**Twin-boom pusher unmanned aircraft for patrol work**

**Who needs it and why**
- Our crews patrol pipelines, power lines and coasts from unpaved strips. They rig, fly and repair their own aircraft.
- They need a wheeled fixed-wing aircraft, driven by a pusher propeller between two tail booms, that runs on pump petrol and carries different payloads.

**Volume and maker**
- 40 a year.
- The maker is an airframe builder with machining, sheet-metal, woodworking, plastics and composites shops, and outside suppliers of castings, forgings, mouldings, heat treatment and electronics.

**Payload**
- 46 kg under the belly, up to 250 mm deep, clear of the ground on landing.
- Our payload frames take four vertical M8 screws on a rectangle 353 mm fore and aft by 160 mm across. The front pair seats 20 mm higher.
- Supply of 24 V at up to 5 A and a data pair, through our M12 plug.

**Flight**
- Empty mass 45 kg; take-off mass 110 kg at most.
- 8 hours of patrol at 110 km/h with 20 kg of payload; shorter flights with the full load.
- 160 km/h in level flight.
- Limit load factor 3.8, with a safety factor of 1.5.

**Ground**
- Take-off at full mass from a 250 m graded strip.
- Touchdown at 1.5 m/s of sink at full mass.

**Size**
- Rigged, it fits a shelter bay of 5.6 m span by 3.6 m length.
- Taken apart for the van, no piece is longer than 2.7 m.

**Safety and environment**
- The engine can be stopped by radio and by a switch outside. While either is open, it can't be cranked.
- Rain and dust in flight and on the ground.

## Design

**What the loads come to**

At 110 kg and 3.8 g with a factor of 1.5, the wing lifts 110 × 9.81 × 5.7 = 6,150 N. I size the control surfaces for 50 m/s, a little above the level speed asked for, where the dynamic pressure is 1,530 Pa. A touchdown at 1.5 m/s gives each main leg ½ × 55 × 1.5² = 62 J.

The wing has about 1.88 m², with a chord that tapers from 469 to 292 mm. At a lift coefficient of 1.5 it stalls near 25 m/s at full mass. That suits a short strip, and the span of 5,075 mm stays inside the bay.

**A wing that fits the van**

A one-piece wing would be 5.1 m long, nearly twice the transport limit. A separate centre section would need a joiner on each side. I use two panels, each about 2.4 m long, on one carbon tube through the fuselage.

The exposed half wing lifts 2,850 N, centred 1,056 mm outside the root, which makes 3.0 kN m. The joiner is 44.9 mm outside and 39 mm inside. Alone it would see 785 MPa at the root, so a 480 mm liner with a 36 mm bore is bonded into its middle and brings that to about 580 MPa. Where the liner ends, 90 mm out in the socket, the tube alone still sees about 625 MPa if the moment fades evenly along the socket. Most of the fibres must run lengthwise.

Outboard of the joiner's socket, two carbon strips of 30 × 3 mm sit about 60 mm apart. The moment there is 1.73 kN m, so each strip carries 29 kN, or 322 MPa. Plywood ribs and a 5 mm web hold them apart. A dowel, an M6 bolt and a keyed M12 plug complete each root.

**Booms round the propeller**

The propeller is 762 mm across. With the booms 545 mm from the centre plane, its tips pass about 130 mm from their skins. Each boom has a carbon tube of 48 × 46 mm inside a light fairing, and two M6 screws hold it to a saddle between two wing ribs.

Two separate half tailplanes would leave the booms free to swing apart. One tailplane between the fins ties them together. Its area of 0.21 m², 1.78 m behind the wing's quarter chord, gives a tail volume of 0.51. When the nose is raised, the boom ends touch the ground at about 15°, long before the propeller would at about 28°.

**Keeping the engine's weight in balance**

I choose a 360 cc two-stroke twin of 35 kW with its own generator and starter. It weighs 8.75 kg and sits about 0.48 m behind the quarter chord. The two battery packs, 4.3 kg together, ride 1.03 m ahead of it, so the moments nearly cancel. They share a tray with the avionics, which slides out under the canopy.

The payload's centre is 20 mm ahead of the quarter chord, so a load moves the balance forward, by an estimated 40 mm with the tank dry, and never toward the tail. By that estimate the empty aircraft balances about 65 mm behind the quarter chord. Whether it is stable there has to be worked out before it flies. Wing tanks would need a fuel joint at each removable panel. One 24-litre HDPE tank in the fuselage avoids that. It is rotationally moulded, as a hollow body with no core to remove, and steps down under the wing tube.

**Legs that leave the belly free**

A one-piece spring bow under the belly would cross the payload's footprint. Instead, each leg is a 22 × 4 mm tube of 42CrMo4, hardened to spring temper and socketed in an aluminium bridge inside the fuselage.

With the tyre taken as 120 N/mm, the landing loads a wheel with about 2.6 kN. The lever to the socket's mouth is 374 mm and the tube's section modulus is 874 mm³, so the stress is about 1,110 MPa. This leaves out the wheel's spin-up drag; the sum with it, against the yield strength at the chosen temper, is due before release. Leg and tyre give about 50 mm. The belly is 354 mm above the ground at the rear hard points, which leaves about 300 mm for the payload.

The nose wheel hangs on a trailing link with a gas strut and has about 65 mm of travel.

**Nine equal servos**

One type, rated at 2.4 N m with a 25 mm arm, drives every control surface, the steering and the throttle. I assume hinge-moment coefficients of 0.25 to 0.3 at 50 m/s, and 0.6 for the lowered flap at 110 km/h.

An aileron needs 1,530 × 0.92 × 0.085² × 0.25 = 2.5 N m, and a flap about 2.3 N m. Their 32 mm horns give about 3 N m, and 2.8 N m with the flap fully lowered. The elevator needs 1.6 N m and a rudder 0.7 N m, against 2.7 N m from 28 mm horns. Steering needs about 130 N × 0.8 × 17 mm of trail = 1.8 N m, against 3.1 N m. Braking with 400 N at full mass brings the nose wheel's load to about 270 N, which closes most of the strut's travel and lengthens the trail to about 45 mm. Steering then needs 270 × 0.8 × 45 mm = 9.7 N m, against a peak of 7 N m. That is missed: the link must keep the trail short, or the servo be stronger, and steering is to be tested there. The throttle gets about 2 N m. Each surface hangs on three or four pinned hinges, and its servo sits on a tray that unscrews from outside.

**Skins and frames for 40 aircraft**

Each aircraft has 28 thin shells, or 1,120 a year. Laminates would be stiffer for their mass, but each shell would need its own lay-up and cure. I vacuum-form them in polycarbonate, 0.8 to 1.8 mm thick, and trim them on a router. This asks for halves that part on a middle plane and walls that lean 1.5° off the mould.

Polycarbonate is flexible, so spars, ribs and frames carry the main loads. Apart from the carbon tubes and strips, these are birch plywood, laser-cut with tabs and slots that locate them for bonding. Cone, cowling and tips have bosses and closed curves that a formed sheet can't give, so they are sintered in PA12. Most fittings are milled or turned from aluminium.

**Air, fuel and the engine bay**

Four rubber buffers hold the engine's plate to the firewall, which has a stainless shield behind it. A scoop feeds air above the cylinders. A sealed deck and two shrouds lead it down through the fins, and it leaves at the chin and round the propeller shaft. The upper cowling comes off with the propeller in place.

A closed, sealed bulkhead separates the tank from packs, power board and avionics. The engine controller and fuel pump share the tank's side of it, so both are sealed units. Both bays drain, and the tank is filled through a self-sealing coupling in the skin.

**Wiring and the two stops**

Packs and generator feed a fuse box and a power board with nine fused branches. Looms pass the tank in slots on each side, and tail leads run inside the boom tubes. Servo leads in the wing have loops, so a tray can be drawn out and unplugged.

The outside switch and the radio's kill contact are in series, and switch two transistors, one behind the other. These feed ignition, fuel pump and the starter relay's coil, so opening either contact stops the engine and blocks cranking. With one transistor alone, a short in it would defeat both stops. While a contact is open, the point between the two lies at half the supply's voltage; at full voltage the first has shorted, near zero the second. Before each start the autopilot must read that half voltage, or it doesn't crank.

**Building and servicing it**

The frames go together round the tank, and the two fuselage shells close over them. Landing gear, engine, cowling and nose equipment follow. The wings slide onto the joiner, and the finished tail bolts up to the saddles. The covers go on last; they give access to the tray and the wing bolts.

**Check against the brief**

- Payload: the four M8 points match at 353 × 160 mm with the 20 mm step. 46 kg is within the take-off mass, with about 12 kg of fuel. The 250 mm depth has about 50 mm to spare by estimate; to be confirmed in a drop test.
- Payload supply: 24 V at 5 A and a data pair are met. The socket is a Y-coded M12, so I ask the buyer whether their plug fits it. The bus isn't regulated to 24 V and reaches 28 V on charge, which the brief doesn't ask of payloads. So a converter on the equipment floor steps up or down to 24 V, for 24 × 5 = 120 W, and feeds their socket. At 90% efficiency it draws 6.3 A from packs that are down to 21 V, and its fuse is 7.5 A.
- Empty mass of 45 kg: missed. The pieces add up to an estimated 52 kg, and the excess comes off fuel or payload. No cheap change saves 7 kg, so I ask the buyer: will 52 kg do, with 12 kg of fuel beside the full payload?
- Take-off mass of 110 kg: met by limiting fuel.
- 8 hours with 20 kg: not shown, and to be tested. At a glide ratio of 10 and a propeller efficiency of 65%, the engine gives about 4.2 kW. At 0.5 kg/kWh it burns 2.1 kg/h, so 18 kg lasts 8.6 hours. About 0.2 kW for electrics and payload cuts that to 8.2 at best, before climb and any reserve. The engine's consumption at this low load must be measured, and the tank enlarged to suit.
- 160 km/h: to be tested. About 130 N of drag needs 9 kW of the 35 kW.
- 3.8 g with 1.5: joiner and caps are worked above, but the makers must still state the carbon's compressive strength to set against them. The whole wing, with its joints and its stiffness in twist, is to be load-tested, as are booms, tail and payload points.
- 250 m strip: to be tested. With 400 N of net force, the run to 28 m/s is about 110 m.
- 1.5 m/s of sink: not shown until the leg's full sum is done; then to be drop-tested with bridge and frames.
- Rigged size: met, at 5,075 by 3,270 mm.
- Longest piece: met, at about 2.4 m.
- Both engine stops: provided in the circuit; to be tested on the aircraft.
- Repair by the crews: missed for the tank, which bonded frames and shells shut in. It needs a hatch in the belly, and the two frames round it must unscrew below the tank.
- Rain and dust: to be tested. Petrol can crack polycarbonate, so spills must be wiped off. Proof against leaks inside is missed: these stay unseen, so both fuselage shells need a petrol-proof coat or another plastic, proved on bent and on glued samples.

Some weak spots remain. Empty, the aircraft is tail-heavy and tips back on a slope of about 9°, and the tail needs a trestle before the packs come out. It should stand without them, and that is missed. Lest it drop on someone, the main axles must move aft until the aircraft stands without packs; how far that is, whether the elevator then still lifts the nose, and whether the legs bear the added twist on landing, has to be worked out. The brakes hold 2 × 20 N m / 0.1 m = 400 N, less than full thrust, so a full-power run-up must be tethered. For that, the axle's and the brake's screws hold a steel plate with a tether eye to each main leg's foot. The tyres' grip can give out before the brakes: empty, the main wheels press on the strip with about 420 N, and at a grip of 0.3 they hold 126 N. Until a take-off or tethered run-up is chosen, the autopilot must therefore keep the throttle within the opening that gives 100 N, which is measured on the tether. The engine's mass is an estimate; a heavier one would need nose ballast and leave less load.

The model that follows has neither the moved axles nor the petrol-proof shells, nor this throttle limit. Its release waits for them, for the open points above, and for the buyer's answers on the empty mass and the plug.

design.py (build123d, millimetres) builds the pieces and their assembly, and ends with product, the parts list, where each made piece names the folder of its shop programs. Its other words: bodies: what moves as one, the first standing still; joins: how the copies of a body hold; joints: a tree, each at 0 in the pose drawn; stops: copies that meet at the end of a range; loops: pins that close a linkage; rolls: how it runs on the floor; cables: drawn only; order: each copy with the way it comes from, and how far; show: about six seconds of the product at work; along: threaded on before the wire is fixed; carries: the load of its use; yearly: how many are made in a year; spec: the ratings, loads, sizes and flows of such a product; drives: what moves each axis; tools: tool points with their payload; balances: it walks, flies, swims or balances. Part 1 of 5:

FILE: design.py
"""Twin-boom pusher UAV. x runs aft from the nose, y to the right wing, z up from the floor."""

import functools
import math
from bisect import bisect
from collections import namedtuple
from contextlib import contextmanager

from build123d import *


BOND, SEAM, SKIRT = 0.1, 0.16, 2.8  # glue line; the one between two half shells; how far the room in a half shell reaches past its rim
TAPE_T, TAPE_LAP = 0.4, 14  # glass tape lies behind the seams, and laps so far on each half shell

PITCH, CLEAR = {3: 0.5, 4: 0.7, 5: 0.8, 6: 1, 8: 1.25}, {3: 3.4, 4: 4.5, 5: 5.5, 6: 6.6, 8: 9}  # ISO metric coarse; ISO 273 medium
SHEAR_HOLE = 6.1  # a close fit on an M6 bolt

# ---------------------------------------------------------------- fuselage
# Rows: x, half width, keel, foot and top of the flat side, crown, fullness
CONE = ((3, 8, 528, 534, 537, 544, 2), (11, 27, 508, 528, 535, 564, 2), (42, 61, 486, 518, 529, 602, 2), (100, 94, 473, 511, 522, 640, 2), (160, 117, 464, 506, 518, 668, 2))
POD = ((20, 102, 487, 519, 508, 616, 2), (160, 117, 464, 506, 518, 668, 2), (340, 133, 437, 490, 531, 728, 2.2), (500, 142, 419, 474, 560, 765, 2.3), (700, 148, 400, 459, 600, 783, 2.5),
       (880, 150, 388, 448, 628, 787, 2.8), (1070, 150, 376, 436, 646, 769, 3.3), (1300, 150, 363, 423, 657, 745, 3.5), (1700, 150, 340, 400, 645, 710, 3.2))
POD_STATIONS = tuple(range(84, 1681, 76))
NOSE_X, TAIL_X, POD_HALF = 160, 1635, 150
BELLY = 2.6  # fullness of the lower corners
LEAN = math.tan(math.radians(1.5))  # draft of all formed walls
POD_WALL, COVER_WALL, COVER_GAP = 1.8, 1.3, 0.3
PRINT_WALL = 2
# Outlines from the side: x, z, corner radius
CANOPY = ((300, 766, 0), (425, 640, 130), (760, 636, 1200), (1052, 682, 75), (1052, 850, 0), (300, 850, 0))
COVER = ((1293, 683, 18), (1563, 659, 32), (1563, 850, 0), (1293, 850, 0))
BAY_MOUTH = ((430, 684, 12), (610, 730, 300), (820, 750, 300), (935, 750, 12), (935, 850, 0), (430, 850, 0))
REAR_MOUTH = ((1316, 732, 12), (1542, 712, 12), (1542, 850, 0), (1316, 850, 0))
CANOPY_SCREWS, COVER_SCREWS = ((465, 668), (915, 688)), ((1335, 698), (1520, 682))  # x, z on both sides
SWITCH_AT, STATIC_PORTS, VENT_AT = (315, 529), ((276, 535), (357, 526)), (1596, 677)  # x, z on the left side; the vent airs the tank's bay
SWITCH_HOLE, STATIC_HOLE, VENT_HOLE, NUT_PLATE_HOLE, BRAKE_HOLE = 12.2, 3, 8, 6, 9
MASTER_AT, GROUND_AT, COUPLING_AT = (610, 540), (694, 545), (1500, 535)  # x, z on the right side: master switch, charging socket, fuel coupling
PAYLOAD_PLUG_AT, OVERFLOW_AT = (890, 45), (1560, 60)  # x, y in the belly, on the right
DRAINS, DRAIN_HOLE, ACCESS_HOLE = ((925, 24), (1612, 24)), 8, 18  # x, y on both sides, at the low end of each bay
MASTER_NECK, COUPLING_NECK, HOSE_D, NIPPLE_D, HOSE_WAY_D = 22, 12, 8, 5, 12  # petrol hose 5 x 8
NUT_PLATE = (22, 7.5)
CONE_SCREWS, CONE_SEAT, PITOT_Z = ((0, 654), (-60, 486), (60, 486)), 8, 536  # y, z; under their heads
NOSE_WAYS, NOSE_WAY_D = ((-30, 612), (38, 612)), 12  # for the pitot's hose and the steering servo's lead

# Frames: x of the front face, thickness
NOSE_FRAME, BAY_FRAME, FLOOR_FRAME, TANK_BULKHEAD = (NOSE_X, 12), (400, 6), (740, 6), (951, 3)
TANK_FRAME, WING_FRAME, GEAR_FRAME, FIREWALL = (1082, 9), (1270, 6), (1435, 9), (TAIL_X - 9, 9)
GEAR_DOUBLER, GEAR_DOUBLER_Y = (sum(GEAR_FRAME), 12), 84  # one behind each end of the gear bridge; its inner edge
DECK, TAB, SHIELD = 6, 30, 0.5
SHELF_Z, FLOOR_Z, REAR_DECK_Z = 546, 476, 506  # upper faces
SHELF_TAB, FLOOR_TABS = 60, 80  # from the middle
FLOOR_EDGE, BAY_WAY = ((sum(NOSE_FRAME), 44), (215, 72), (300, 100), (sum(BAY_FRAME), 104), (sum(BAY_FRAME), 128), (TANK_BULKHEAD[0], 142)), 106  # x and half width
ROOT_PLATE, ROOT_PLATE_Z = 6, (578, 653, 640)  # thickness; foot, top in front, top behind
ROOT_WINDOWS = ((1108, 1152), (1202, 1256), (1520, 1608))
DOUBLER_T, DOUBLER_HALF, DOUBLER_Z = 9, 52, (580, 672)  # round the wing sleeve
LOOM_Y, LOOM_Z, LOOM_HOLE = 136.5, (516, 528, 540, 552, 564), 10  # cable ways beside the tank
TANK_PLAY, TANK_PAD = 4, (140, 12, 5.5)  # room round the tank, for the moulding's scatter and its swelling; the foam that fills it
TANK_X, TANK_Z, TANK_HALF = (sum(TANK_BULKHEAD) + TANK_PLAY, WING_FRAME[0] - TANK_PLAY, 1392), (428, 585, 712), 120  # front, step, rear; floor, step, top: 24 litres
TANK_EDGE, TANK_WALL = 22, 3
FILLER_AT, BREATHER_AT, OUTLET_AT, FITTING_HOLE, ELBOW_H = (1304, 40), (1000, 20), (1304, 0), 10, 14
DIP_TUBE = TANK_Z[1] - TANK_Z[0] - TANK_WALL - 3  # it ends 3 above the floor
HARD_POINTS, HARD_POINT_Y = ((TANK_FRAME, 388), (GEAR_FRAME, 368)), 80
HARD_POINT, HARD_POINT_SCREWS = (16, 32, 30), ((-10.5, 18), (10.5, 18))

# ---------------------------------------------------------------- wing: X aft along the chord, Y along the span
WING = Pos(1116, 0, 623) * Rot(0, 4.5, 0)
ROOT_Y, TIP_Y, ROOT_CHORD, TIP_CHORD = 150.5, 2440, 469, 292
THICKNESS = {1: 0.224, -1: 0.096}  # twice the height above and below the chord, in chords
WING_WALL, FOIL_EDGE = 1.1, 0.2
WING_TIP = ((0, 0, 0, 1, 0), (18, 2, 1, 0.97, 1), (35, 4, 4, 0.85, 4), (50, 6, 10, 0.6, 7), (60, 7, 15, 0.2, 10))  # rows: outward at the trailing edge, rake, longer chord, thickness, rise
TIP_ROOM = ((-11, 0, 0, 1, 0, -105, -2.1), (2, 0, 0, 1, 0, -105, -2.1), (3, 0, 0, 1, 0, -30, -0.9), (18, 2, 1, 0.97, 1, -30, -0.9), (35, 4, 4, 0.85, 4, -30, -1),
            (50, 6, 8, 0.54, 7, -45, -0.4), (56, 7, 8, 0.26, 9, -60, 0))  # the same, its rear end and its offset
TIP_SPIGOT = 10
HINGE_X, HINGE_Z, FLAP_DROOP = 385, 5.9, 4  # the surfaces' neutral line lies so many degrees under the chord
FLAP_Y, AILERON_Y, COVE_X, COVE_Y = 1052, 1976, 377, 588
SPAR_X, WEB, CAP_W, CAP_T, LAP_Z, FILLER_T = 225, 5, 30, 3, 10, 12
REAR_SPAR_X, ROOT_SPAR_X, POST, RIB_NOSE = 361, 385, 6, 13  # the ribs end so far behind the leading edge
JOINER_Z, SOCKET_D, JOINER_D, JOINER_BORE, JOINER_L = 13.2, 48, 45, 39, 1181
LINER_BORE, LINER_L = 36, 480  # a tube bonded into the joiner's middle, where it is bent most
SOCKET_END, TONGUE, CHEEK_T, CHEEK_L, WEB_HOLE = 667, 76, 6, 170, 20  # the web reaches into the socket, between two cheeks
BOOM_Y, SADDLE_W = 545, 16
RIBS = ((155, 9), (BOOM_Y - 12.5, 9), (BOOM_Y + 12.5, 9), (585, 4), (780, 3), (1020, 3), (1260, 3), (1514, 3), (1730, 3), (1944, 3), (2190, 3), (2428, 4))  # middle, thickness
INNER_RIBS, RIB_END = 4, 440  # these carry the socket and reach aft so far
WING_DOWEL, WING_PLUG, WING_BOLT, WING_LOOM = (60, 12), (300, 11), (370, 6), (300, 15)  # X, Z

# ---------------------------------------------------------------- control surfaces: X aft, Z along the hinge, the horn toward -Y
Surface = namedtuple("Surface", "nose chord start end hinges horn rod")
FLAP = Surface(14.5, 85, -460, 460, (-400, -150, 150, 400), 32, 75)  # the ailerons are alike
ELEVATOR = Surface(8, 58, -505, 505, (-440, -150, 150, 440), 28, 75)
RUDDER = Surface(8, 58, -456, 14, (-363, -198, -28), 28, 110)
FLAP_POSE, ELEVATOR_POSE = {1: 15, -1: 6}, -10
FLAP_RANGE = (-35, 15)
SURFACE_WALL, SURFACE_SPAR_X, HINGE_NOTCH, PEG_D = 0.8, 8, 9, 5
HORN_T, HORN_FOOT, HORN_LEAD = 3, 22, 4
HORN_RIB_T, HORN_RIB_SHARE = 3, 0.7  # of the taper behind the spar
FLAP_SERVO_LEAD = 10  # sets the servo forward, for the flap's one-sided travel
# Servo: output along Z, the underside of its ears on Z = 0
SERVO_X, SERVO_W, SERVO_Z, SERVO_EARS = (-30, 10), 20, (-27, 10), (-34, 14)
SERVO_SCREWS = [(x, y) for x in SERVO_EARS for y in (-5, 5)]
ARM_R, ARM_Z, BALL_Z, EAR_T = 25, (14, 17), 5.5, 2.5
SERVO_RATED, SERVO_PEAK = 2.4, 5.5  # N m
SERVO_PLUG_X, PLUG_BODY, PLUG_NOSE = -20, (12, 8, 5), (10, 5, 4)  # a keyed plug in the foot of the case
TRAY_MID, TRAY_SIZE, TRAY_T, TRAY_Y, TRAY_RIM = (-10, -6), (80, 74), 1.5, -10.2, 10  # middle and size along X and Z; its inner face
TRAY_SCREWS = [(TRAY_MID[0] + i * (TRAY_SIZE[0] - TRAY_RIM) / 2, TRAY_MID[1] + k * (TRAY_SIZE[1] - TRAY_RIM) / 2) for i in (-1, 1) for k in (-1, 1)]
TRAY_FRAME_T, TRAY_BOSS, FRAME_INSERTS = 3.5, (9, 5.5), [(x, z - TRAY_MID[1], 0) for x, z in TRAY_SCREWS]
DISH_Y, TRAY_RAMP = TRAY_Y + BOND, 4  # the floor of the dish round a tray; its sides rise 1 in so many

# ---------------------------------------------------------------- booms and tail
BOOM = Pos(1340, BOOM_Y, 542.5) * Rot(0, 1.4, 0)
BOOM_ROWS, BOOM_END, BOOM_END_R = ((75, 38), (470, 40), (1585, 26), (1863, 22.5)), 1876, 13  # X and radius inside the skin
TAIL_WALL = 1
TUBE_D, TUBE_WALL, TUBE_X = 48, 1, (36, 1660)  # carbon
COLLAR_X, COLLAR_D, COLLAR_FLAT, COLLAR_T, PILLAR_W = (52, 165), 60, 28, 16, 13
SADDLE = ((40, COLLAR_FLAT, 1), (66, COLLAR_FLAT, 1), (88, 52, 8), (88, 72, 8), (128, 72, 8), (128, 48, 8), (151, COLLAR_FLAT, 1), (177, COLLAR_FLAT, 1), (177, 60, 5), (120, 82, 30), (64, 85, 12), (40, 60, 12))
SADDLE_X = min(SADDLE)[0], max(SADDLE)[0]
SADDLE_BOLTS, SADDLE_TAP, TAIL_PLUG_X, TAIL_LOOM_Z = ((70, 62), (146, 57)), 22, 108, 66
FORMER_X, FORMER_T, FOOT_X, FOOT_WALL = (480, 1050), 4, (1625, 1752), 2.5
BOOM_TAPE_X, BOOM_TAPE_ANGLE, FIN_TAPE_Z = (190, 1560), 20, (60, 450)
FIN = Pos(1796, 0, 0) * Rot(0, 7.2, 0)  # on the boom: Z up the rudder's hinge
FIN_ROWS = ((-15, -215, 31.5), (484, -113, 21.5), (496, -107, 19), (503, -98, 12), (505, -88, 5))  # height, leading edge, thickness inside the skin
TAIL_END = -10.5  # inside of the rear wall of fins and tailplane, from their hinges
RUDDER_HORN_Z, FIN_SPAR_X, FIN_SPAR_D, FIN_SPAR_Z, FIN_POST_Z = 47, -60, 16, (-20, 478), (32, 474)
FIN_CORNER, FIN_POST_T, FIN_CAP_Z, FIN_CAP_SPIGOT = 3, 4, 478, 14  # the cap's seam is level with the boom
FIN_POST_X = TAIL_END - FIN_CORNER - FIN_POST_T
STAB = Pos(3028, 0, 829) * Rot(0, 2, 0)
STAB_HALF, STAB_HINGE_X, STAB_THICK = 510, 147, 25
STAB_SPAR_X, STAB_SPAR_D, STAB_RIB_Y, STAB_SPIGOT = 112, 12, (-330, -110, 110, 330), 15
STAB_DOWEL_X, STAB_LOOM_X, STAB_BOLT_X, FIN_BLOCK_H = 42, 68, 121, 36
STAB_SLOT, TAIL_SOCKET_AT = (50, 102, 8), (86, -24)  # the leads' way through each end, from, to and half its height; the elevator's socket in it

# ---------------------------------------------------------------- landing gear
Wheel = namedtuple("Wheel", "d width seat flange half boss bearing bolts bolt")  # tyre; rim radii and half width; hub radius and reach; bolt circle radius and size
MAIN_WHEEL = Wheel(200, 50, 42, 50, 19, (18, 17), (15, 28, 7, 18.6), 28, 5)
NOSE_WHEEL = Wheel(150, 50, 34, 41, 19, (14.5, 14), (12, 21, 5, 14.9), 23, 4)
RIM_WALL, TYRE_SQUEEZE, TYRE_BORE = 3, 0.4, 0.99  # each flange presses so far into the tyre; its wired bead over its seat
VALVE_D, VALVE_IN, VALVE_NOTCH = 6, 10, (22, 8, 3.5)  # the tube's bent valve stands so far inside the seat, in a notch of both halves, opposite a bolt
BEARING_PRESS = 0.012  # the seats are M7
MAIN_AXLE = (1453, 502, MAIN_WHEEL.d / 2)
LEG_X, LEG_D, LEG_WALL, LEG_START, LEG_SLOPE, LEG_R, LEG_BEND = 1419, 22, 4, (30, 464), 23, 150, 77
LEG_UPPER, LEG_LOWER, LEG_SOCKET, LEG_PINS = 326, 96, 106, (40, 38)  # straights; length in the bridge; cross holes from each end
CLIPS, CLIP_OFFSET = (0.41, 0.68), LEG_D / 2 + 3.5  # along the leg; the brake lead runs so far ahead of its middle
LEG_BORE, KNUCKLE_TAP = LEG_D + 0.1, 40  # reamed for drawn tube that bows a little in the quench
BRIDGE_T, BRIDGE_WALL, BRIDGE_EAR, BRIDGE_MID, BRIDGE_TAP, BRAKE_WAY_X = 32, 7, (102, 478), 465, 45, LEG_X - 23
KNUCKLE = ((-49, -32, 8), (8, -32, 8), (16, 0, 20), (8, 32, 8), (-20, 34, 20), (-49, 34, 5))  # about the axle
KNUCKLE_Y, AXLE_SEAT, BRAKE_D, BRAKE_T, BRAKE_SCREWS = (388, 429), 20, 80, 22, 24
TETHER, TETHER_EYE, TETHER_T = ((-9, -31, 8), (9, -31, 8), (43, -10, 8), (43, 10, 8), (9, 31, 8), (-9, 31, 8)), ((30, 0), 12), 2  # about the axle; the eye's place and bore
BRAKE_GAP, BRAKE_SHIM = 0.3, (18.5, 15.1, 1)  # leaves are peeled off the shim to set the gap, and to take up wear
STEER_X, SPINDLE_D, SPINDLE_Z, STEER_ARM_R, STEER_ARM_T = 133, 12, (463, 564), 32, 10
STEER_ARM_Z, STEER_PLAY, STEER_ROD = 553, 0.2, 50
BLOCK_Z, BLOCK_W, BLOCK_LUG, BLOCK_BOLTS = (492, STEER_ARM_Z - 1 - STEER_PLAY), 36, 14, [(y, z) for y in (-11, 11) for z in (499, 545)]
BLOCK_BUSH, BLOCK_TAP, BACKING_T, BACKING_W = 14, 15, 3, 72
NOSE_LEG_T, NOSE_LEG_EDGE, NOSE_LEG_TOP, NOSE_PIN_Z = 18, 3, 491, 477
NOSE_LEG = ((120, NOSE_LEG_TOP, 4), (120, 480, 20), (42, 292, 500), (9, 181, 9), (29, 176, 9), (51, 262, 500), (107, 380, 5),
            (152, 386, 11), (146, 404, 20), (128, 428, 6), (146, 466, 20), (146, NOSE_LEG_TOP, 4))
LINK_PIVOT, STRUT_TOP, NOSE_AXLE = (22, 190), (137, 395), (150, NOSE_WHEEL.d / 2)
NOSE_LEG_HOLES = ((LINK_PIVOT, 10), (STRUT_TOP, SHEAR_HOLE), ((STEER_X, NOSE_PIN_Z), 4))
LINK_L = math.dist(LINK_PIVOT, NOSE_AXLE)
LINK_ANGLE = math.degrees(math.atan2(LINK_PIVOT[1] - NOSE_AXLE[1], NOSE_AXLE[0] - LINK_PIVOT[0]))
LINK_T, LINK_W, LINK_Y, LINK_STRUT, LINK_CRANK, LINK_BEND_R, LINK_SWING = 3, 24, (10.1, 27), 50, (67, 89), 6, 25
STRUT_D, STRUT_ROD, STRUT_TUBE, STRUT_EYE, STRUT_SLOT_X = 17, 12, (22, 142), 8, 122
ROD_END_D, ROD_END_EYE, ROD_STUD = 14, 9, 12  # its length past the eye; the stud's length
SLEEVE_D = 8

# ---------------------------------------------------------------- engine: X aft from its mounting face
PROP_Z, PROP_R, PROP_PITCH, PROP_POSE, PROP_HUB, PROP_PILOT, PROP_BOLTS = 615, 381, 813, -44, (80, 30), 20, 29  # the pitch takes the engine's 35 kW in the climb
BLADE = ((25, 40, 24), (70, 44, 17), (140, 60, 11), (220, 62, 8), (300, 48, 5), (355, 32, 3), (375, 20, 2), (PROP_R, 8, 1))  # radius, chord, thickness
BUFFER_D, BUFFER_H, BUFFER_STUD, MOUNT_T, PROP_PLATE_T = 40, 30, 23, 6, 6
BUFFERS, ENGINE_BOLTS = [(y, z) for y in (-70, 70) for z in (-60, 60)], [(y, z) for y in (-38, 38) for z in (-38, 38)]
ENGINE = Pos(TAIL_X + SHIELD + BUFFER_H + MOUNT_T, 0, PROP_Z)
FLANGE_X, CYLINDER_X, THROTTLE_Z, THROTTLE_R, THROTTLE_SWING = 233, {1: 80, -1: 100}, -85, 22, 80
THROTTLE_SERVO = Location(Plane((0, 0, THROTTLE_Z - 75), x_dir=(0, 0, 1), z_dir=(1, 0, 0)))
COWL = ((1620, 164, 468, 560, 630, 717, 3.2), (1750, 168, 480, 565, 625, 709, 3.4), (1820, 163, 494, 570, 622, 698, 3.6),
        (1860, 143, 514, 580, 620, 684, 3.2), (1883, 108, 538, 595, 620, 672, 2.6), (1897, 56, 563, 608, 620, 664, 2.2))
# The chin's lip stands off the belly, and lets air in round the silencer
CHIN = ((1620, 148, 316, 388, 540, 600, 3), (1750, 141, 330, 396, 540, 600, 3), (1800, 127, 348, 406, 540, 600, 3), (1826, 98, 372, 420, 540, 595, 2.8), (1840, 56, 392, 432, 540, 590, 2.4))
SCOOP = ((1620, 150, 719, 756, 760, 801, 2.4), (1700, 146, 694, 738, 742, 784, 2.4), (1790, 122, 655, 704, 708, 746, 2.3), (1880, 62, 630, 660, 664, 686, 2.1))
COWL_X, SCOOP_X, AIR_WAY = (1646, 1893), (1638, 1868), (1752, 90, 160)  # the air way's middle, length and width
CHIN_END, COWL_RIM = 1836, 6
COWL_SEAM, COWL_GAP, COWL_LUG = 612, 0.3, (1838, 621)  # the halves part here; x, z of the screws that join them
COWL_BRACKETS = ((130, 632), (130, 575), (111, 430))  # y, z of their feet on both sides
BRACKET, BRACKET_T, BRACKET_TAP, COWL_PAD = ((0, -6, 1), (13, -6, 4), (30, 12, 4), (30, 26, 1), (17, 26, 3), (0, 9, 1)), 8, 12, 8
BRACKET_SCREW = (23.5, BRACKET[3][1])
# All air from the scoop is led down through the fins: a deck seals the cowling above them, and a shroud wraps each cylinder
BAFFLE_T, BAFFLE_R, BAFFLE_X, BAFFLE_Z, BAFFLE_GAP, SEAL_T, SEAL_W = 0.8, 1, (21, 196), 51, 4, 1.5, 13
BAFFLE_SCREWS, GENERATOR_R = [(x, y) for x in (55, 125) for y in (-18, 18)], 62
FIN_HALF, SHROUD_Y, SHROUD_HALF, SHROUD_SCREWS, SPARK_Y, SPARK_X, SPARK_HOLE = 48, (59, 148), 49.5, (-18, 18), 134, -42, 19
STARTER_AT, STARTER_D, STARTER_X = (44, -68), 34, (30, 92)
ENGINE_LOOM, FUEL_WAY, THROTTLE_WAY = (100, 595), (48, 521), (-40, 526)  # y, z in the firewall
LOOM_WAY_D = 24

# ---------------------------------------------------------------- equipment: x, y of the middle; length, width, height
Unit = namedtuple("Unit", "x y z length width height")
# Packs and avionics ride on a tray that slides into the nose, where they balance the engine
SLED_X, SLED_HALF, SLED_Z, SLED_TONGUE, SLED_SCREW_X, RUNNER_W = (sum(NOSE_FRAME) + 1, 576), 97, FLOOR_Z + 2 * DECK, 32, 564, 12
BATTERY, RAIL_W = Unit(262, 44, SLED_Z, 120, 88, 108), 8  # one each side
AUTOPILOT, RADIO = Unit(474, -BATTERY.y, SLED_Z, 84, 60, 28), Unit(497, BATTERY.y, SLED_Z, 84, 60, 22)
AIR_SENSOR, RECEIVER = Unit(382, -68, SLED_Z, 40, 28, 14), Unit(394, BATTERY.y, SLED_Z, 64, 64, 18)
REGULATOR, FUSE_BOX = Unit(850, 98, FLOOR_Z, 90, 66, 36), Unit(720, 116, FLOOR_Z, 60, 30, 24)
CONVERTER = Unit(850, -98, FLOOR_Z, 80, 60, 28)  # gives the payload a steady 24 V
CONTROLLER, PUMP = Unit(1520, -78, REAR_DECK_Z, 90, 60, 28), Unit(1520, 0, REAR_DECK_Z, 84, 36, 38)
UNIT_EAR, UNIT_EAR_T = 7, 2
TEE_NUTS = {3: (4.2, 12), 4: (5.5, 15)}  # hole in the wood, flange
PAYLOAD_WAY = (759, 33)  # in the floor, for the lead to the belly's socket
STRAP_W, STRAP_T, STRAP_R, STRAP_FOOT, STRAP_SCREWS = 50, 1.5, 1.5, 22, [(x, y) for x in (-75, 75) for y in (-15, 15)]
STRAP_HALF, STRAP_HIGH, STRAP_HOLE, PAD_T = BATTERY.length / 2 + 0.3, BATTERY.height + 2, CLEAR[4], 3  # the strap squeezes the foam pad by a third
BOARD, BOARD_SPACER = Unit(850, 0, FLOOR_Z + 6, 130, 110, 1.6), 6
BOARD_SCREWS = [(0, 0), *((x, y) for x in (-60, 60) for y in (-50, 50))]
BOARD_PLUGS = {"supply": (-56, 6), "payload": (-56, 33), "start": (-56, -16), "autopilot": (-19, -47), "nose servo": (-57, -33), "switch": (-44, -47), "converter": (20, -47),
               "right wing": (56, 35), "left wing": (56, -35), "right brake": (57, 18), "left brake": (57, -18), "engine": (56, 0)}
CORE_PITCH, XT60_PITCH = 10, 7.2  # between a supply core and its return; between the pins of the board's supply plug
Connector = namedtuple("Connector", "thread reach body tail flange face ring length")  # the socket's body and flange; the plug's ring and length
M12, M8 = Connector(12, 8.5, 16, 15, 20, 4, 15, 47), Connector(8, 6.5, 10, 12, 13, 3, 10, 32)  # IEC 61076-2: wing roots, payload and charging; booms

LOW = (Align.CENTER, Align.CENTER, Align.MIN)
HIGH = (Align.CENTER, Align.CENTER, Align.MAX)
FROM_X = (Align.MIN, Align.CENTER)
X, Y, Z = Vector(1, 0, 0), Vector(0, 1, 0), Vector(0, 0, 1)


# ================================================================ shapes that many pieces share
def facing(point, way):
    return Location(Plane(point, z_dir=way))


def rod(d, start, end):
    start, end = Vector(start), Vector(end)
    return Solid.make_cylinder(d / 2, (end - start).length, Plane(start, z_dir=end - start))


def rounded(corners):
    """A polygon whose corners (x, y, radius) are rounded."""
    with BuildSketch(mode=Mode.PRIVATE) as shape:
        with BuildLine():
            Polyline(*(c[:2] for c in corners), close=True)
        make_face()
        for x, y, radius in corners:
            if radius:
                fillet(shape.vertices().sort_by_distance((x, y, 0))[0], radius)
    return shape.face()


def both_sides(corners):
    return [*corners, *((-x, y, r) for x, y, r in reversed(corners))]


def span(x0, x1, y0, y1, radius=0):
    return rounded([(x0, y0, radius), (x1, y0, radius), (x1, y1, radius), (x0, y1, radius)])


def across(face, reach=200):
    """An outline from the side, drawn out through both sides."""
    return Solid.extrude(Plane.XZ.offset(reach) * face, (0, 2 * reach, 0))


def seam(way):
    """The rim of a half shell that bulges this way."""
    return Plane(way * SEAM / 2, z_dir=way)


def other_hand(part):
    return mirror(part, Plane.XZ)


def between(rows, x):
    """The row at x, on curves through the rows that never overshoot them."""
    rates = [[(v - u) / (b[0] - a[0]) for u, v in zip(a, b)] for a, b in zip(rows, rows[1:])]
    slopes = [rates[0], *([2 * p * q / (p + q) if p * q > 0 else 0 for p, q in zip(a, b)] for a, b in zip(rates, rates[1:])), rates[-1]]
    k = min(max(bisect([r[0] for r in rows], x) - 1, 0), len(rows) - 2)
    h = rows[k + 1][0] - rows[k][0]
    t = (x - rows[k][0]) / h
    return [(1 + 2 * t) * (1 - t) ** 2 * a + t * (1 - t) ** 2 * h * p + t * t * (3 - 2 * t) * b + t * t * (t - 1) * h * q for a, b, p, q in zip(rows[k], rows[k + 1], slopes[k], slopes[k + 1])]


def quarter_point(row, turn, way):
    """On the shoulder (way 1) or the belly (-1), from the side (turn 0) to the middle (1)."""
    x, half, keel, low, high, crown, fullness = row
    base, rise, power = (high, crown - high, fullness) if way > 0 else (low, keel - low, min(fullness, BELLY))
    c, s = abs(math.cos(turn * math.pi / 2)), math.sin(turn * math.pi / 2)
    u, v = (w * (c**power + s**power) ** (-1 / power) for w in (c, s))
    y = (half - LEAN * max(rise, 0) * v) * u
    return Vector(x, y, base + (rise - way * LEAN * y) * v)


def quarter(rows, x, wall, way, count=12):
    ahead, here, behind = (between(rows, x + step) for step in (-0.5, 0, 0.5))
    points, runs = [], []
    for k in range(count + 1):
        turn = k / count
        a, b = max(turn - 0.001, 0), min(turn + 0.001, 1)
        run = (quarter_point(here, b, way) - quarter_point(here, a, way)) / ((b - a) * count)
        inward = -Y if k == 0 else -Z * way if k == count else Vector(0, -run.Z, run.Y).normalized() * way
        slope = (quarter_point(behind, turn, way) - quarter_point(ahead, turn, way)).dot(inward)
        points.append(quarter_point(here, turn, way) + inward * wall * math.hypot(1, slope))
        runs.append(run)
    return Edge.make_spline(points, [runs[0], runs[-1]], parameters=list(range(count + 1)), scale=False)


def section(rows, x, wall=0, skirt=None):
    """The outline across x. With skirt, its right half only, carried on so far past the middle."""
    belly, shoulder = quarter(rows, x, wall, -1), quarter(rows, x, wall, 1)
    edges = [belly, Edge.make_line(belly @ 0, shoulder @ 0), shoulder]
    if skirt is None:
        return Wire(edges + [edge.mirror(Plane.XZ) for edge in edges])
    past = [shoulder @ 1 + Vector(0, -1, LEAN) * skirt, belly @ 1 + Vector(0, -1, -LEAN) * skirt] if skirt else []
    corners = [shoulder @ 1, *past, belly @ 1]
    return Wire(edges + [Edge.make_line(a, b) for a, b in zip(corners, corners[1:])])


@functools.cache
def body(rows, stations, wall=0, skirt=None):
    return Solid.make_loft([section(rows, x, wall, skirt) for x in stations])


def steps(start, end, count, crowd=1):
    """Stations from start to end; crowd over 1 draws them toward the start, under 1 toward the end."""
    return tuple(start + (end - start) * ((k / count) ** crowd if crowd >= 1 else 1 - (1 - k / count) ** (1 / crowd)) for k in range(count + 1))


def rise_of(u, thickness):
    """Height of a NACA four-digit section at the share u of its chord."""
    return 5 * thickness * (0.2969 * u**0.5 - 0.126 * u - 0.3516 * u**2 + 0.2843 * u**3 - 0.1036 * u**4) + FOIL_EDGE * u


def foil_side(nose, chord, thickness, end, grow, way, count=16):
    """Points from nose to end on one side of a section, grow outside the inner face of its skin."""
    points = [Vector(nose - grow, 0)]
    for k in range(1, count + 1):
        u = (k / count) ** 2 * (end - nose) / chord
        slope = (rise_of(u + 1e-5, thickness) - rise_of(u, thickness)) / 1e-5 / chord
        points.append(Vector(nose + u * chord, way * rise_of(u, thickness)) + Vector(-slope, way).normalized() * grow)
    return points


def curve(points):
    return Edge.make_spline(points, parameters=list(range(len(points))))


def half_foil(nose, chord, thickness, end, grow, way=1, skirt=0, corner=0):
    """Half a section, closed along the chord or a skirt's depth beyond it. corner: inner radius at its rear wall."""
    points = foil_side(nose, chord, thickness, end - corner, grow, way)
    edges, corners, radius = [curve(points)], [points[-1]], corner + grow
    if radius > 0:
        heel = Vector(end - corner, way * (rise_of((end - corner - nose) / chord, thickness) - corner))
        corners = [heel + X * radius]
        edges.append(Edge.make_three_point_arc(points[-1], heel + Vector(1, way).normalized() * radius, corners[0]))
    corners.append(Vector(corners[0].X + LEAN * (abs(corners[0].Y) + skirt), -way * skirt))
    corners += [Vector(points[0].X - LEAN * skirt, -way * skirt)] * bool(skirt) + [points[0]]
    return Wire(edges + [Edge.make_line(a, b) for a, b in zip(corners, corners[1:])])


def whole_foil(nose, chord, above, below, end, grow):
    """A section, cut square at end."""
    upper, lower = (foil_side(nose, chord, t, end, grow, way) for t, way in ((above, 1), (below, -1)))
    return Wire([curve(upper), Edge.make_line(upper[-1], lower[-1]), curve(lower)])


def tape_section(outer, inner):
    """The tape behind a seam. Each of its faces is two curves that run out from the seam."""
    outer, inner = ([edge.trim(0, TAPE_LAP / edge.length) for edge in pair] for pair in (outer, inner))
    return Wire([*outer, *inner, *(Edge.make_line(a @ 1, b @ 1) for a, b in zip(outer, inner))])


def nose_tape(nose, chord, above, below, end):
    faces = [[curve(foil_side(nose, chord, t, end, -depth, way)) for t, way in ((above, 1), (below, -1))] for depth in (BOND, BOND + TAPE_T)]
    return tape_section(*faces)


def on_wing(x, z):
    """A place on the wing's section as x and z on the fuselage."""
    point = (WING * Pos(x, 0, z)).position
    return point.X, point.Z


def boom_on_wing(x, z):
    point = (WING.inverse() * BOOM * Pos(x, 0, z)).position
    return point.X, point.Z


# ================================================================ fuselage
def pod(wall=0, skirt=None):
    return body(POD, POD_STATIONS, wall, skirt)


def tangent_plane(solid, start, way):
    point, normal = solid.find_intersection_points(Axis(start, way))[0]
    return Plane(point, x_dir=X - normal * normal.X, z_dir=normal if normal.dot(way) < 0 else -normal)


def skin_plane(x, z):
    """Tangent to the right side of the fuselage."""
    return tangent_plane(pod(0, 0), (x, 2 * POD_HALF, z), -Y)


def belly_plane(x, y):
    return tangent_plane(pod(0, 0), (x, y, 0), Z)


def square_hole(plane, d):
    return rod(d, plane.origin + plane.z_dir * 3, plane.origin - plane.z_dir * 6)


def skin_hole(x, z, d):
    return square_hole(skin_plane(x, z), d)


def nut_plate_foot():
    return span(-NUT_PLATE[0] / 2, NUT_PLATE[0] / 2, -NUT_PLATE[1] / 2, NUT_PLATE[1] / 2, 3)


def nut_plate_seat(x, z):
    """Where its flat foot lies against the inside of the shell."""
    plane = skin_plane(x, z).offset(-POD_WALL - 1)
    gap = (plane * nut_plate_foot()).distance_to(fuselage_room().shell())
    return plane.offset(gap - BOND / 10).location


def leg_exit_z():
    return LEG_START[1] - (POD_HALF - 1 - LEG_START[0]) * math.tan(math.radians(LEG_SLOPE))


def side_holes():
    """x, z and diameter: joiner, wing dowel, wing plug, wing bolt, main leg, brake lead."""
    wing = [(*on_wing(*spot), d) for spot, d in (((SPAR_X, JOINER_Z), JOINER_D + 2), (WING_DOWEL, 13), (WING_PLUG, M12.flange + 2), (WING_BOLT, 8))]
    return [*wing, (LEG_X, leg_exit_z(), LEG_D + 6), (BRAKE_WAY_X, leg_exit_z() + 4, BRAKE_HOLE)]


def fuselage_room():
    return pod(POD_WALL, 12)


def belly_holes():
    """Under the hard points, in line with the leg's bolt, and the drains."""
    head, up = leg_bolt()
    under_leg = LEG_X, head.Y - (head.Z - between(POD, LEG_X)[2]) * up.Y / up.Z
    points = [(sum(frame) + HARD_POINT[0] / 2, HARD_POINT_Y) for frame, _ in HARD_POINTS]
    return [square_hole(belly_plane(*spot), d) for spots, d in (([*points, under_leg], ACCESS_HOLE), (DRAINS, DRAIN_HOLE)) for spot in spots]


@functools.cache
def fuselage_shell():
    with BuildPart() as shell:
        add(pod(0, 0))
        add(across(span(NOSE_X + BOND, TAIL_X, 300, 850)), mode=Mode.INTERSECT)
        add(fuselage_room(), mode=Mode.SUBTRACT)
        split(bisect_by=seam(Y))
        with BuildSketch(Plane.XZ):
            add([rounded(BAY_MOUTH), rounded(REAR_MOUTH)])
            for x, z, d in side_holes():
                with Locations((x, z)):
                    Circle(d / 2)
        extrude(amount=POD_HALF + 10, both=True, mode=Mode.SUBTRACT)
        add([skin_hole(x, z, NUT_PLATE_HOLE) for x, z in CANOPY_SCREWS + COVER_SCREWS] + belly_holes(), mode=Mode.SUBTRACT)
    return shell.part


def right_side_holes():
    flank = [skin_hole(*spot, d + 2 * BOND) for spot, d in ((MASTER_AT, MASTER_NECK), (GROUND_AT, M12.body), (COUPLING_AT, COUPLING_NECK))]
    return [*flank, square_hole(belly_plane(*PAYLOAD_PLUG_AT), M12.body + 2 * BOND), square_hole(belly_plane(*OVERFLOW_AT), HOSE_WAY_D)]


def left_side_holes():
    return [skin_hole(*hole) for hole in ((*SWITCH_AT, SWITCH_HOLE), (*VENT_AT, VENT_HOLE), *((*port, STATIC_HOLE) for port in STATIC_PORTS))]


def make_right_fuselage_shell():
    with BuildPart() as shell:
        add(fuselage_shell())
        add(right_side_holes(), mode=Mode.SUBTRACT)
    return shell.part


def make_left_fuselage_shell():
    with BuildPart() as shell:
        add(fuselage_shell())
        add(left_side_holes(), mode=Mode.SUBTRACT)
    return other_hand(shell.part)


def seam_tape(x, way):
    """Across the keel (way -1) or the crown."""
    halves = [quarter(POD, x, POD_WALL + depth, way) for depth in (BOND, BOND + TAPE_T)]
    halves = [curve([edge @ (1 - run / edge.length) for run in steps(0, 2 * TAPE_LAP, 8)]) for edge in halves]
    return tape_section(*([edge, edge.mirror(Plane.XZ)] for edge in halves))


def fuselage_tape(way, start, end):
    with BuildPart() as tape:
        add(Solid.make_loft([seam_tape(x, way) for x in POD_STATIONS]))
        add(across(span(start + 1, end - 1, 300, 850)), mode=Mode.INTERSECT)
    return tape.part


def make_keel_tape():
    return fuselage_tape(-1, sum(NOSE_FRAME), FIREWALL[0])


def make_nose_tape():
    return fuselage_tape(1, sum(NOSE_FRAME), BAY_MOUTH[0][0])


def make_crown_tape():
    return fuselage_tape(1, BAY_MOUTH[3][0], REAR_MOUTH[0][0])


def cover(outline, screws):
    """It laps over the shells, round their mouth."""
    holes = [skin_hole(x, z, CLEAR[4]) for x, z in screws]
    with BuildPart() as lid:
        add(pod(-COVER_GAP - COVER_WALL))
        add(across(rounded(outline)), mode=Mode.INTERSECT)
        add(pod(-COVER_GAP), mode=Mode.SUBTRACT)
        add(holes + [hole.mirror(Plane.XZ) for hole in holes], mode=Mode.SUBTRACT)
    return lid.part


def make_canopy():
    return cover(CANOPY, CANOPY_SCREWS)


def make_centre_cover():
    return cover(COVER, COVER_SCREWS)


def make_nose_cone():
    outside = body(CONE, steps(CONE[0][0], NOSE_X, 12, 1.7))
    with BuildPart() as cone:
        add(outside)
        add(body(CONE, steps(16, NOSE_X + 2, 10, 1.3), PRINT_WALL), mode=Mode.SUBTRACT)
        within = body(CONE, steps(30, NOSE_X + 4, 9), PRINT_WALL / 2)
        for y, z in CONE_SCREWS:  # bosses; a straight driver reaches each screw from ahead
            add(rod(13, (NOSE_X, y, z), (NOSE_X - 120, y, z)) & within)
            add([rod(CLEAR[4], (NOSE_X, y, z), (0, y, z)), rod(9, (NOSE_X - CONE_SEAT, y, z), (0, y, z))], mode=Mode.SUBTRACT)
        with BuildSketch(Plane.XY.offset(450)):  # way for the nose leg
            add(span(STEER_X - 27, NOSE_X + 30, -23, 23, 18))
        extrude(amount=35, mode=Mode.SUBTRACT)
        add(rod(6.1, (0, 0, PITOT_Z), (30, 0, PITOT_Z)), mode=Mode.SUBTRACT)
    return cone.part


def frame_outline(frame):
    """What fits inside the skin at both faces of a frame."""
    planes = [Plane.YZ.offset(x) for x in (frame[0], sum(frame))]
    front, back = (plane.to_local_coords((pod(POD_WALL + BOND) & Face.make_rect(400, 1800, plane)).face()) for plane in planes)
    if front.bounding_box().max.Y <= back.bounding_box().max.Y:
        return front
    shoulders = back & span(-200, 200, 560, 850)
    return (shoulders + (front & span(-200, 200, 300, 560))).face()


def ring_outline(frame):
    """The same, cut flat over the tapes. What leaks runs aft along the keel, under the frame, to a drain."""
    keel, crown = ([seam_tape(x, way).bounding_box() for x in (frame[0], sum(frame))] for way in (-1, 1))
    return frame_outline(frame) & span(-200, 200, round(max(box.max.Z for box in keel) + 1), round(min(box.min.Z for box in crown) - 1))


def tab_slot(z, y, play=BOND):
    return span(y - TAB / 2 - play, y + TAB / 2 + play, z - DECK - 2 * BOND, z + 2 * BOND)


def tab_slots(z, tabs, play=BOND):
    return [tab_slot(z, y, play) for y in (-tabs, tabs)]


def loom_holes():
    """A slot each side, through which the looms' flat plugs pass; those in the tank bulkhead are then filled with sealant."""
    half = LOOM_HOLE / 2
    return [span(side * LOOM_Y - half, side * LOOM_Y + half, LOOM_Z[0] - half, LOOM_Z[-1] + half, half - 1) for side in (-1, 1)]


def root_plate_notches():
    inner = POD_HALF - POD_WALL - ROOT_PLATE - 2 * BOND
    return [span(side * inner, side * 160, ROOT_PLATE_Z[0] - BOND, ROOT_PLATE_Z[1] + BOND) for side in (-1, 1)]


def tank_way(top):
    return span(-TANK_HALF - TANK_PLAY, TANK_HALF + TANK_PLAY, TANK_Z[0] - TANK_PLAY, top + TANK_PLAY, TANK_EDGE + 2)


def hard_point_screws(z):
    return [(side * HARD_POINT_Y + y, z + rise) for side in (-1, 1) for y, rise in HARD_POINT_SCREWS]


def vent_way():
    return Pos(BREATHER_AT[1], TANK_Z[2] + ELBOW_H) * Face(Wire.make_circle(HOSE_WAY_D / 2))


def make_nose_bulkhead():
    """Two are bonded face to face."""
    with BuildPart() as frame:
        with BuildSketch(Plane.YZ):
            add(frame_outline(NOSE_FRAME))
            add([tab_slot(SHELF_Z, SHELF_TAB), *tab_slots(SLED_Z, SLED_TONGUE, 0.4)], mode=Mode.SUBTRACT)
            for spots, d in ((BLOCK_BOLTS, CLEAR[6]), (CONE_SCREWS, TEE_NUTS[4][0]), (NOSE_WAYS, NOSE_WAY_D)):
                with Locations(*spots):
                    Circle(d / 2, mode=Mode.SUBTRACT)
        extrude(amount=NOSE_FRAME[1] / 2)
    return frame.part


def make_bay_frame():
    with BuildPart() as frame:
        with BuildSketch(Plane.YZ):
            add(ring_outline(BAY_FRAME))
            add(rounded(both_sides([(BAY_WAY, FLOOR_Z - DECK, 1), (BAY_WAY + 8, 560, 60), (96, 670, 60), (30, 716, 60)])), mode=Mode.SUBTRACT)
        extrude(amount=BAY_FRAME[1])
    return frame.part


def make_floor_frame():
    with BuildPart() as frame:
        with BuildSketch(Plane.YZ):
            add(ring_outline(FLOOR_FRAME))
            add(span(-200, 200, FLOOR_Z - DECK, 850), mode=Mode.SUBTRACT)
            with Locations((-55, 438), (55, 438)):
                SlotOverall(90, 34, mode=Mode.SUBTRACT)
        extrude(amount=FLOOR_FRAME[1])
    return frame.part


def make_tank_bulkhead():
    """A closed wall, sealed to the shells all round, between the petrol and the electrics."""
    with BuildPart() as frame:
        with BuildSketch(Plane.YZ):
            add(ring_outline(TANK_BULKHEAD))
            add([*tab_slots(FLOOR_Z, FLOOR_TABS), *loom_holes()], mode=Mode.SUBTRACT)
        extrude(amount=TANK_BULKHEAD[1])
    return frame.part


def make_tank_frame():
    with BuildPart() as frame:
        with BuildSketch(Plane.YZ):
            add(ring_outline(TANK_FRAME))
            add([tank_way(TANK_Z[2]), span(BREATHER_AT[1] - 8, BREATHER_AT[1] + 8, TANK_Z[2], TANK_Z[2] + ELBOW_H + 8, 6), *loom_holes()], mode=Mode.SUBTRACT)
            with Locations(*hard_point_screws(HARD_POINTS[0][1])):
                Circle(CLEAR[5] / 2, mode=Mode.SUBTRACT)
        extrude(amount=TANK_FRAME[1])
    return frame.part


def make_wing_frame():
    with BuildPart() as frame:
        with BuildSketch(Plane.YZ):
            add(ring_outline(WING_FRAME))
            add([tank_way(TANK_Z[1] + TANK_EDGE + 10), span(-95, 95, 672, 708, 16), vent_way(), *loom_holes(), *root_plate_notches()], mode=Mode.SUBTRACT)
        extrude(amount=WING_FRAME[1])
    return frame.part


def bridge_bolts():
    return [(-BRIDGE_EAR[0], BRIDGE_EAR[1]), (0, BRIDGE_MID), BRIDGE_EAR]


def make_gear_frame():
    with BuildPart() as frame:
        with BuildSketch(Plane.YZ):
            add(ring_outline(GEAR_FRAME))
            add([span(-200, 200, ROOT_PLATE_Z[1] - 8, 850), span(-118, 118, 516, 700, 25), span(-52, 52, 378, 425, 20)], mode=Mode.SUBTRACT)
            add([*tab_slots(REAR_DECK_Z, FLOOR_TABS), *root_plate_notches()], mode=Mode.SUBTRACT)
            for spots, d in ((bridge_bolts(), CLEAR[8]), (hard_point_screws(HARD_POINTS[1][1]), CLEAR[5])):
                with Locations(*spots):
                    Circle(d / 2, mode=Mode.SUBTRACT)
        extrude(amount=GEAR_FRAME[1])
    return frame.part


def make_gear_doubler():
    """Backs the gear frame where the bridge prises on it as a wheel is dragged aft. X runs outward."""
    _, width, height = HARD_POINT
    with BuildPart() as doubler:
        with BuildSketch(Plane.XZ):
            add(frame_outline(GEAR_DOUBLER))
            add(span(GEAR_DOUBLER_Y, 200, 300, REAR_DECK_Z - DECK - BOND), mode=Mode.INTERSECT)
            add(span(0, HARD_POINT_Y + width / 2 + 1, 300, HARD_POINTS[1][1] + height + 1, 2), mode=Mode.SUBTRACT)
            with Locations(BRIDGE_EAR):
                Circle(CLEAR[8] / 2, mode=Mode.SUBTRACT)
        extrude(amount=GEAR_DOUBLER[1] / 2, both=True)
    return doubler.part


def firewall_holes():
    """y, z and diameter: buffers, cowling, engine looms, fuel hose and throttle lead."""
    looms = [(side * ENGINE_LOOM[0], ENGINE_LOOM[1], LOOM_WAY_D) for side in (-1, 1)]
    return [*((y, PROP_Z + z, CLEAR[8]) for y, z in BUFFERS), *((side * y, z, CLEAR[4]) for side in (-1, 1) for y, z in COWL_BRACKETS), *looms, (*FUEL_WAY, HOSE_WAY_D), (*THROTTLE_WAY, HOSE_WAY_D)]


def make_firewall():
    with BuildPart() as frame:
        with BuildSketch(Plane.YZ):
            add(frame_outline(FIREWALL))
            add([*tab_slots(REAR_DECK_Z, FLOOR_TABS), span(-92, 92, 378, 480, 30), span(-42, 42, 572, 658, 25)], mode=Mode.SUBTRACT)
            for y, z, d in firewall_holes():
                with Locations((y, z)):
                    Circle(d / 2, mode=Mode.SUBTRACT)
        extrude(amount=FIREWALL[1])
    return frame.part


def make_heat_shield():
    with BuildPart() as shield:
        with BuildSketch(Plane.YZ):
            add(frame_outline(FIREWALL))
            for y, z, d in firewall_holes():
                with Locations((y, z)):
                    Circle(d / 2, mode=Mode.SUBTRACT)
        extrude(amount=SHIELD)
    return shield.part


def unit_screws(*units):
    return [(unit.x + way * (unit.length / 2 + UNIT_EAR), unit.y + way * unit.width / 4) for unit in units for way in (-1, 1)]


DECK_NUTS, SLED_SCREWS = unit_screws(CONTROLLER, PUMP), [(SLED_SCREW_X, side * BATTERY.y) for side in (-1, 1)]
SLED_NUTS = unit_screws(AUTOPILOT, RADIO, AIR_SENSOR, RECEIVER) + [(BATTERY.x + x, side * BATTERY.y + y) for side in (-1, 1) for x, y in STRAP_SCREWS]
FLOOR_NUTS = unit_screws(REGULATOR, FUSE_BOX, CONVERTER) + SLED_SCREWS
BOARD_NUTS = [(BOARD.x + x, BOARD.y + y) for x, y in BOARD_SCREWS]


def deck(edge, tongues, holes, windows):
    """A level panel: x and half width along its edge."""
    with BuildPart() as panel:
        with BuildSketch():
            Polygon(*((x, -half) for x, half in edge), *edge[::-1], align=None)
            add(tongues)
            add(windows, mode=Mode.SUBTRACT)
            for spots, d in holes:
                with Locations(*spots):
                    Circle(d / 2, mode=Mode.SUBTRACT)
        extrude(amount=-DECK)
    return panel.part


def tabs(x0, x1, middle):
    return [span(x0, x1, y - TAB / 2, y + TAB / 2) for y in (-middle, middle)]


STEER_SERVO = Pos(STEER_X - STEER_ARM_R + ARM_R, STEER_ROD, SHELF_Z) * Rot(0, 0, -90)


def servo_window():
    return span(SERVO_X[0] - 0.3, SERVO_X[1] + 0.3, -SERVO_W / 2 - 0.3, SERVO_W / 2 + 0.3)


def make_nose_shelf():
    """Carries the steering servo ahead of the bulkhead, under the cone."""
    seat, low, high = Pos(0, 0, -SHELF_Z) * STEER_SERVO, SHELF_TAB - TAB / 2, SHELF_TAB + TAB / 2
    with BuildPart() as shelf:
        with BuildSketch():
            add([rounded([(107, 26, 6), (NOSE_X, 26, 0), (NOSE_X, 96, 0), (107, 91, 6)]), span(NOSE_X, sum(NOSE_FRAME), low, high)])
            add([seat * servo_window(), span(144, NOSE_X - 4, 20, NOSE_WAYS[1][0] + 4, 3)], mode=Mode.SUBTRACT)
            with Locations(*(seat * Pos(spot) for spot in SERVO_SCREWS)):
                Circle(CLEAR[3] / 2, mode=Mode.SUBTRACT)
        extrude(amount=-DECK)
    return shelf.part


def make_servo_nut_plate():
    with BuildPart() as plate:
        with BuildSketch():
            add(span(SERVO_EARS[0] - 6, SERVO_EARS[1] + 6, -SERVO_W / 2 - 5, SERVO_W / 2 + 5, 4))
            add(servo_window(), mode=Mode.SUBTRACT)
            with Locations(*SERVO_SCREWS):
                Circle(1.5, mode=Mode.SUBTRACT)  # M3
        extrude(amount=-BACKING_T)
    return plate.part

def make_backing_plate():
    """Spreads the pull of the steering block's screws over the bulkhead."""
    with BuildPart() as plate:
        with BuildSketch(Plane.YZ):
            add(span(-BACKING_W / 2, BACKING_W / 2, BLOCK_Z[0] - 2, BLOCK_Z[1] + 20, 4))
            with Locations(*BLOCK_BOLTS):
                Circle(CLEAR[6] / 2, mode=Mode.SUBTRACT)
        extrude(amount=BACKING_T)
    return plate.part


def make_equipment_floor():
    """The tray's runners slide on it, between its windows."""
    windows = [span(x0, x1, -28, 28, 14) for x0, x1 in ((200, 385), (420, 570), (590, 725))]
    windows += [span(x0, x1, side * 60, side * y, 10) for x0, x1, y in ((305, 385, 86), (422, 560, 114), (580, 665, 116)) for side in (-1, 1)]
    windows += [span(822, 878, -116, -80, 12), span(822, 878, 80, 116, 12), span(805, 895, 14, 40, 10), span(805, 895, -40, -14, 10)]
    holes = [(FLOOR_NUTS, TEE_NUTS[4][0]), (BOARD_NUTS, TEE_NUTS[3][0]), ([PAYLOAD_WAY], 16)]
    return deck(FLOOR_EDGE, tabs(TANK_BULKHEAD[0], sum(TANK_BULKHEAD), FLOOR_TABS), holes, windows)


def make_avionics_tray():
    """Its tongues enter the nose bulkhead, and two screws under the canopy hold its tail."""
    (front, back), lead = SLED_X, NOSE_X + 2
    tongues = [rounded([(lead, y - TAB / 2 + 2, 0), (front, y - TAB / 2, 0), (front, y + TAB / 2, 0), (lead, y + TAB / 2 - 2, 0)]) for y in (-SLED_TONGUE, SLED_TONGUE)]
    windows = [span(215, 309, -26, 26, 12), span(355, back - 20, -14, 12, 10)]
    return deck(((front, 74), (front + 32, SLED_HALF), (back - 240, SLED_HALF), (back - 40, SLED_HALF - 17), (back, 60)), tongues, [(SLED_NUTS, TEE_NUTS[4][0]), (SLED_SCREWS, CLEAR[4])], windows)


def make_tray_runner():
    with BuildPart() as runner:
        with BuildSketch():
            add(span(SLED_X[0] + 27, SLED_X[1], -RUNNER_W / 2, RUNNER_W / 2, 3))
            with Locations((SLED_SCREW_X, 0)):
                Circle(CLEAR[4] / 2, mode=Mode.SUBTRACT)
        extrude(amount=DECK)
    return runner.part


def make_rear_deck():
    edge = ((sum(GEAR_FRAME), 125), (FIREWALL[0], 125))
    windows = [span(1490, 1550, CONTROLLER.y - 18, CONTROLLER.y + 18, 12), span(1465, 1605, 36, 106, 14)]
    return deck(edge, tabs(GEAR_FRAME[0], sum(FIREWALL), FLOOR_TABS), [(DECK_NUTS, TEE_NUTS[4][0])], windows)


def make_hard_point():
    """A foot of the payload passes through the belly, and is screwed up against it."""
    length, width, height = HARD_POINT
    with BuildPart() as block:
        Box(length, width, height, align=(Align.MIN, Align.CENTER, Align.MIN))
        add(rod(8, (length / 2, 0, 0), (length / 2, 0, height)), mode=Mode.SUBTRACT)  # M8
        add([rod(5, (0, y, z), (length, y, z)) for y, z in HARD_POINT_SCREWS], mode=Mode.SUBTRACT)  # M5
    return block.part


def make_root_plate():
    foot, front, back = ROOT_PLATE_Z
    with BuildPart() as plate:
        with BuildSketch(Plane.XZ):
            Polygon((sum(TANK_FRAME), foot), (FIREWALL[0], foot), (FIREWALL[0], back), (GEAR_FRAME[0], front), (WING_FRAME[0], front), (sum(TANK_FRAME), back + 7), align=None)
            for spot, d in (((SPAR_X, JOINER_Z), SOCKET_D + BOND), (WING_DOWEL, 12.2), (WING_PLUG, M12.ring + 15), (WING_BOLT, CLEAR[6])):
                with Locations(on_wing(*spot)):
                    Circle(d / 2, mode=Mode.SUBTRACT)
            add([span(x0, x1, foot + 16, back - 12, 14) for x0, x1 in ROOT_WINDOWS], mode=Mode.SUBTRACT)
        extrude(amount=ROOT_PLATE / 2, both=True)
    return plate.part


def make_root_doubler():
    """The fuselage hangs on the wing sleeve by it."""
    x, z = on_wing(SPAR_X, JOINER_Z)
    with BuildPart() as doubler:
        with BuildSketch(Plane.XZ):
            add(rounded([(x - DOUBLER_HALF, DOUBLER_Z[0], 8), (x + DOUBLER_HALF, DOUBLER_Z[0], 8), (x + DOUBLER_HALF, DOUBLER_Z[1], 40), (x - DOUBLER_HALF, DOUBLER_Z[1], 40)]))
            with Locations((x, z)):
                Circle((SOCKET_D + BOND) / 2, mode=Mode.SUBTRACT)
        extrude(amount=DOUBLER_T / 2, both=True)
    return doubler.part


def tank_body(wall):
    (front, step, back), (floor, shelf, top) = TANK_X, TANK_Z
    edge = TANK_EDGE - wall
    corners = [(front + wall, floor + wall, edge), (back - wall, floor + wall, edge), (back - wall, shelf - wall, edge),
               (step - wall, shelf - wall, TANK_EDGE + wall), (step - wall, top - wall, edge), (front + wall, top - wall, edge)]
    with BuildPart(mode=Mode.PRIVATE) as tank:
        with BuildSketch(Plane.XZ):
            add(rounded(corners))
        extrude(amount=TANK_HALF - wall, both=True)
        fillet(tank.faces().filter_by(Axis.Y).edges(), edge - 2)
    return tank.part


def tank_ports():
    """Place, outward way and diameter: filler, breather, outlet. The tank is filled and emptied through the coupling in the skin, and has no opening inside."""
    return [(Vector(*FILLER_AT, TANK_Z[1]), Z, FITTING_HOLE), (Vector(*BREATHER_AT, TANK_Z[2]), Z, FITTING_HOLE), (Vector(*OUTLET_AT, TANK_Z[1]), Z, FITTING_HOLE)]


def make_fuel_tank():
    with BuildPart() as tank:
        add(tank_body(0))
        add(tank_body(TANK_WALL), mode=Mode.SUBTRACT)
        add([rod(d, at + way, at - way * 6) for at, way, d in tank_ports()], mode=Mode.SUBTRACT)
    return tank.part


def make_battery_strap():
    half, high = STRAP_HALF, STRAP_HIGH
    outer = STRAP_R + STRAP_T
    with BuildPart() as strap:
        with BuildSketch(Plane.XZ):
            foot = half + STRAP_T + STRAP_FOOT
            under, over = [(foot, 0, 0), (half, 0, outer), (half, high, STRAP_R)], [(foot, STRAP_T, 0), (half + STRAP_T, STRAP_T, STRAP_R), (half + STRAP_T, high + STRAP_T, outer)]
            add(rounded(both_sides(under) + both_sides(over)[::-1]))
        extrude(amount=STRAP_W / 2, both=True)
        with Locations(*STRAP_SCREWS):
            Cylinder(STRAP_HOLE / 2, 3 * STRAP_T, mode=Mode.SUBTRACT)
    return strap.part


def make_battery_rail():
    with BuildPart() as rail:
        with BuildSketch():
            RectangleRounded(BATTERY.length - 10, RAIL_W, 2)
        extrude(amount=DECK)
    return rail.part


def make_power_board():
    with BuildPart() as board:
        with BuildSketch():
            RectangleRounded(BOARD.length, BOARD.width, 3)
            with Locations(*BOARD_SCREWS):
                Circle(1.6, mode=Mode.SUBTRACT)
        extrude(amount=BOARD.height)
    return board.part


# ================================================================ servo bays and control surfaces
def servo_seat(size, depth, lead=0):
    """The servo ahead of its hinge, its tray flush with a skin that lies depth(x) under the hinge's X axis."""
    x = HORN_LEAD - size.rod - lead
    front, middle, back = (depth(x + TRAY_MID[0] + way * TRAY_SIZE[0] / 2) for way in (-1, 0, 1))
    tilt = math.degrees(math.atan2(front - back, TRAY_SIZE[0]))
    flush = (front + 2 * middle + back) / 4
    return Pos(x + TRAY_MID[0], -flush, -sum(ARM_Z) / 2) * Rot(0, 0, tilt) * Pos(-TRAY_MID[0], TRAY_T - TRAY_Y, 0)


def tray_outline(grow=0):
    (x, z), (length, width) = TRAY_MID, TRAY_SIZE
    return span(x - length / 2 - grow, x + length / 2 + grow, z - width / 2 - grow, z + width / 2 + grow, max(5 + grow, 3.5))


def tray_recess(seat, wall=0):
    """A shallow dish, whose floor takes the tray."""
    length, width = (size + 1 + 10 * TRAY_RAMP + wall / TRAY_RAMP for size in TRAY_SIZE)
    mouth = Plane.XZ.offset(5 - DISH_Y - wall) * Pos(TRAY_MID) * Face.make_rect(length, width)
    return seat * Solid.extrude_taper(mouth, Y * 5, math.degrees(math.atan(TRAY_RAMP)))
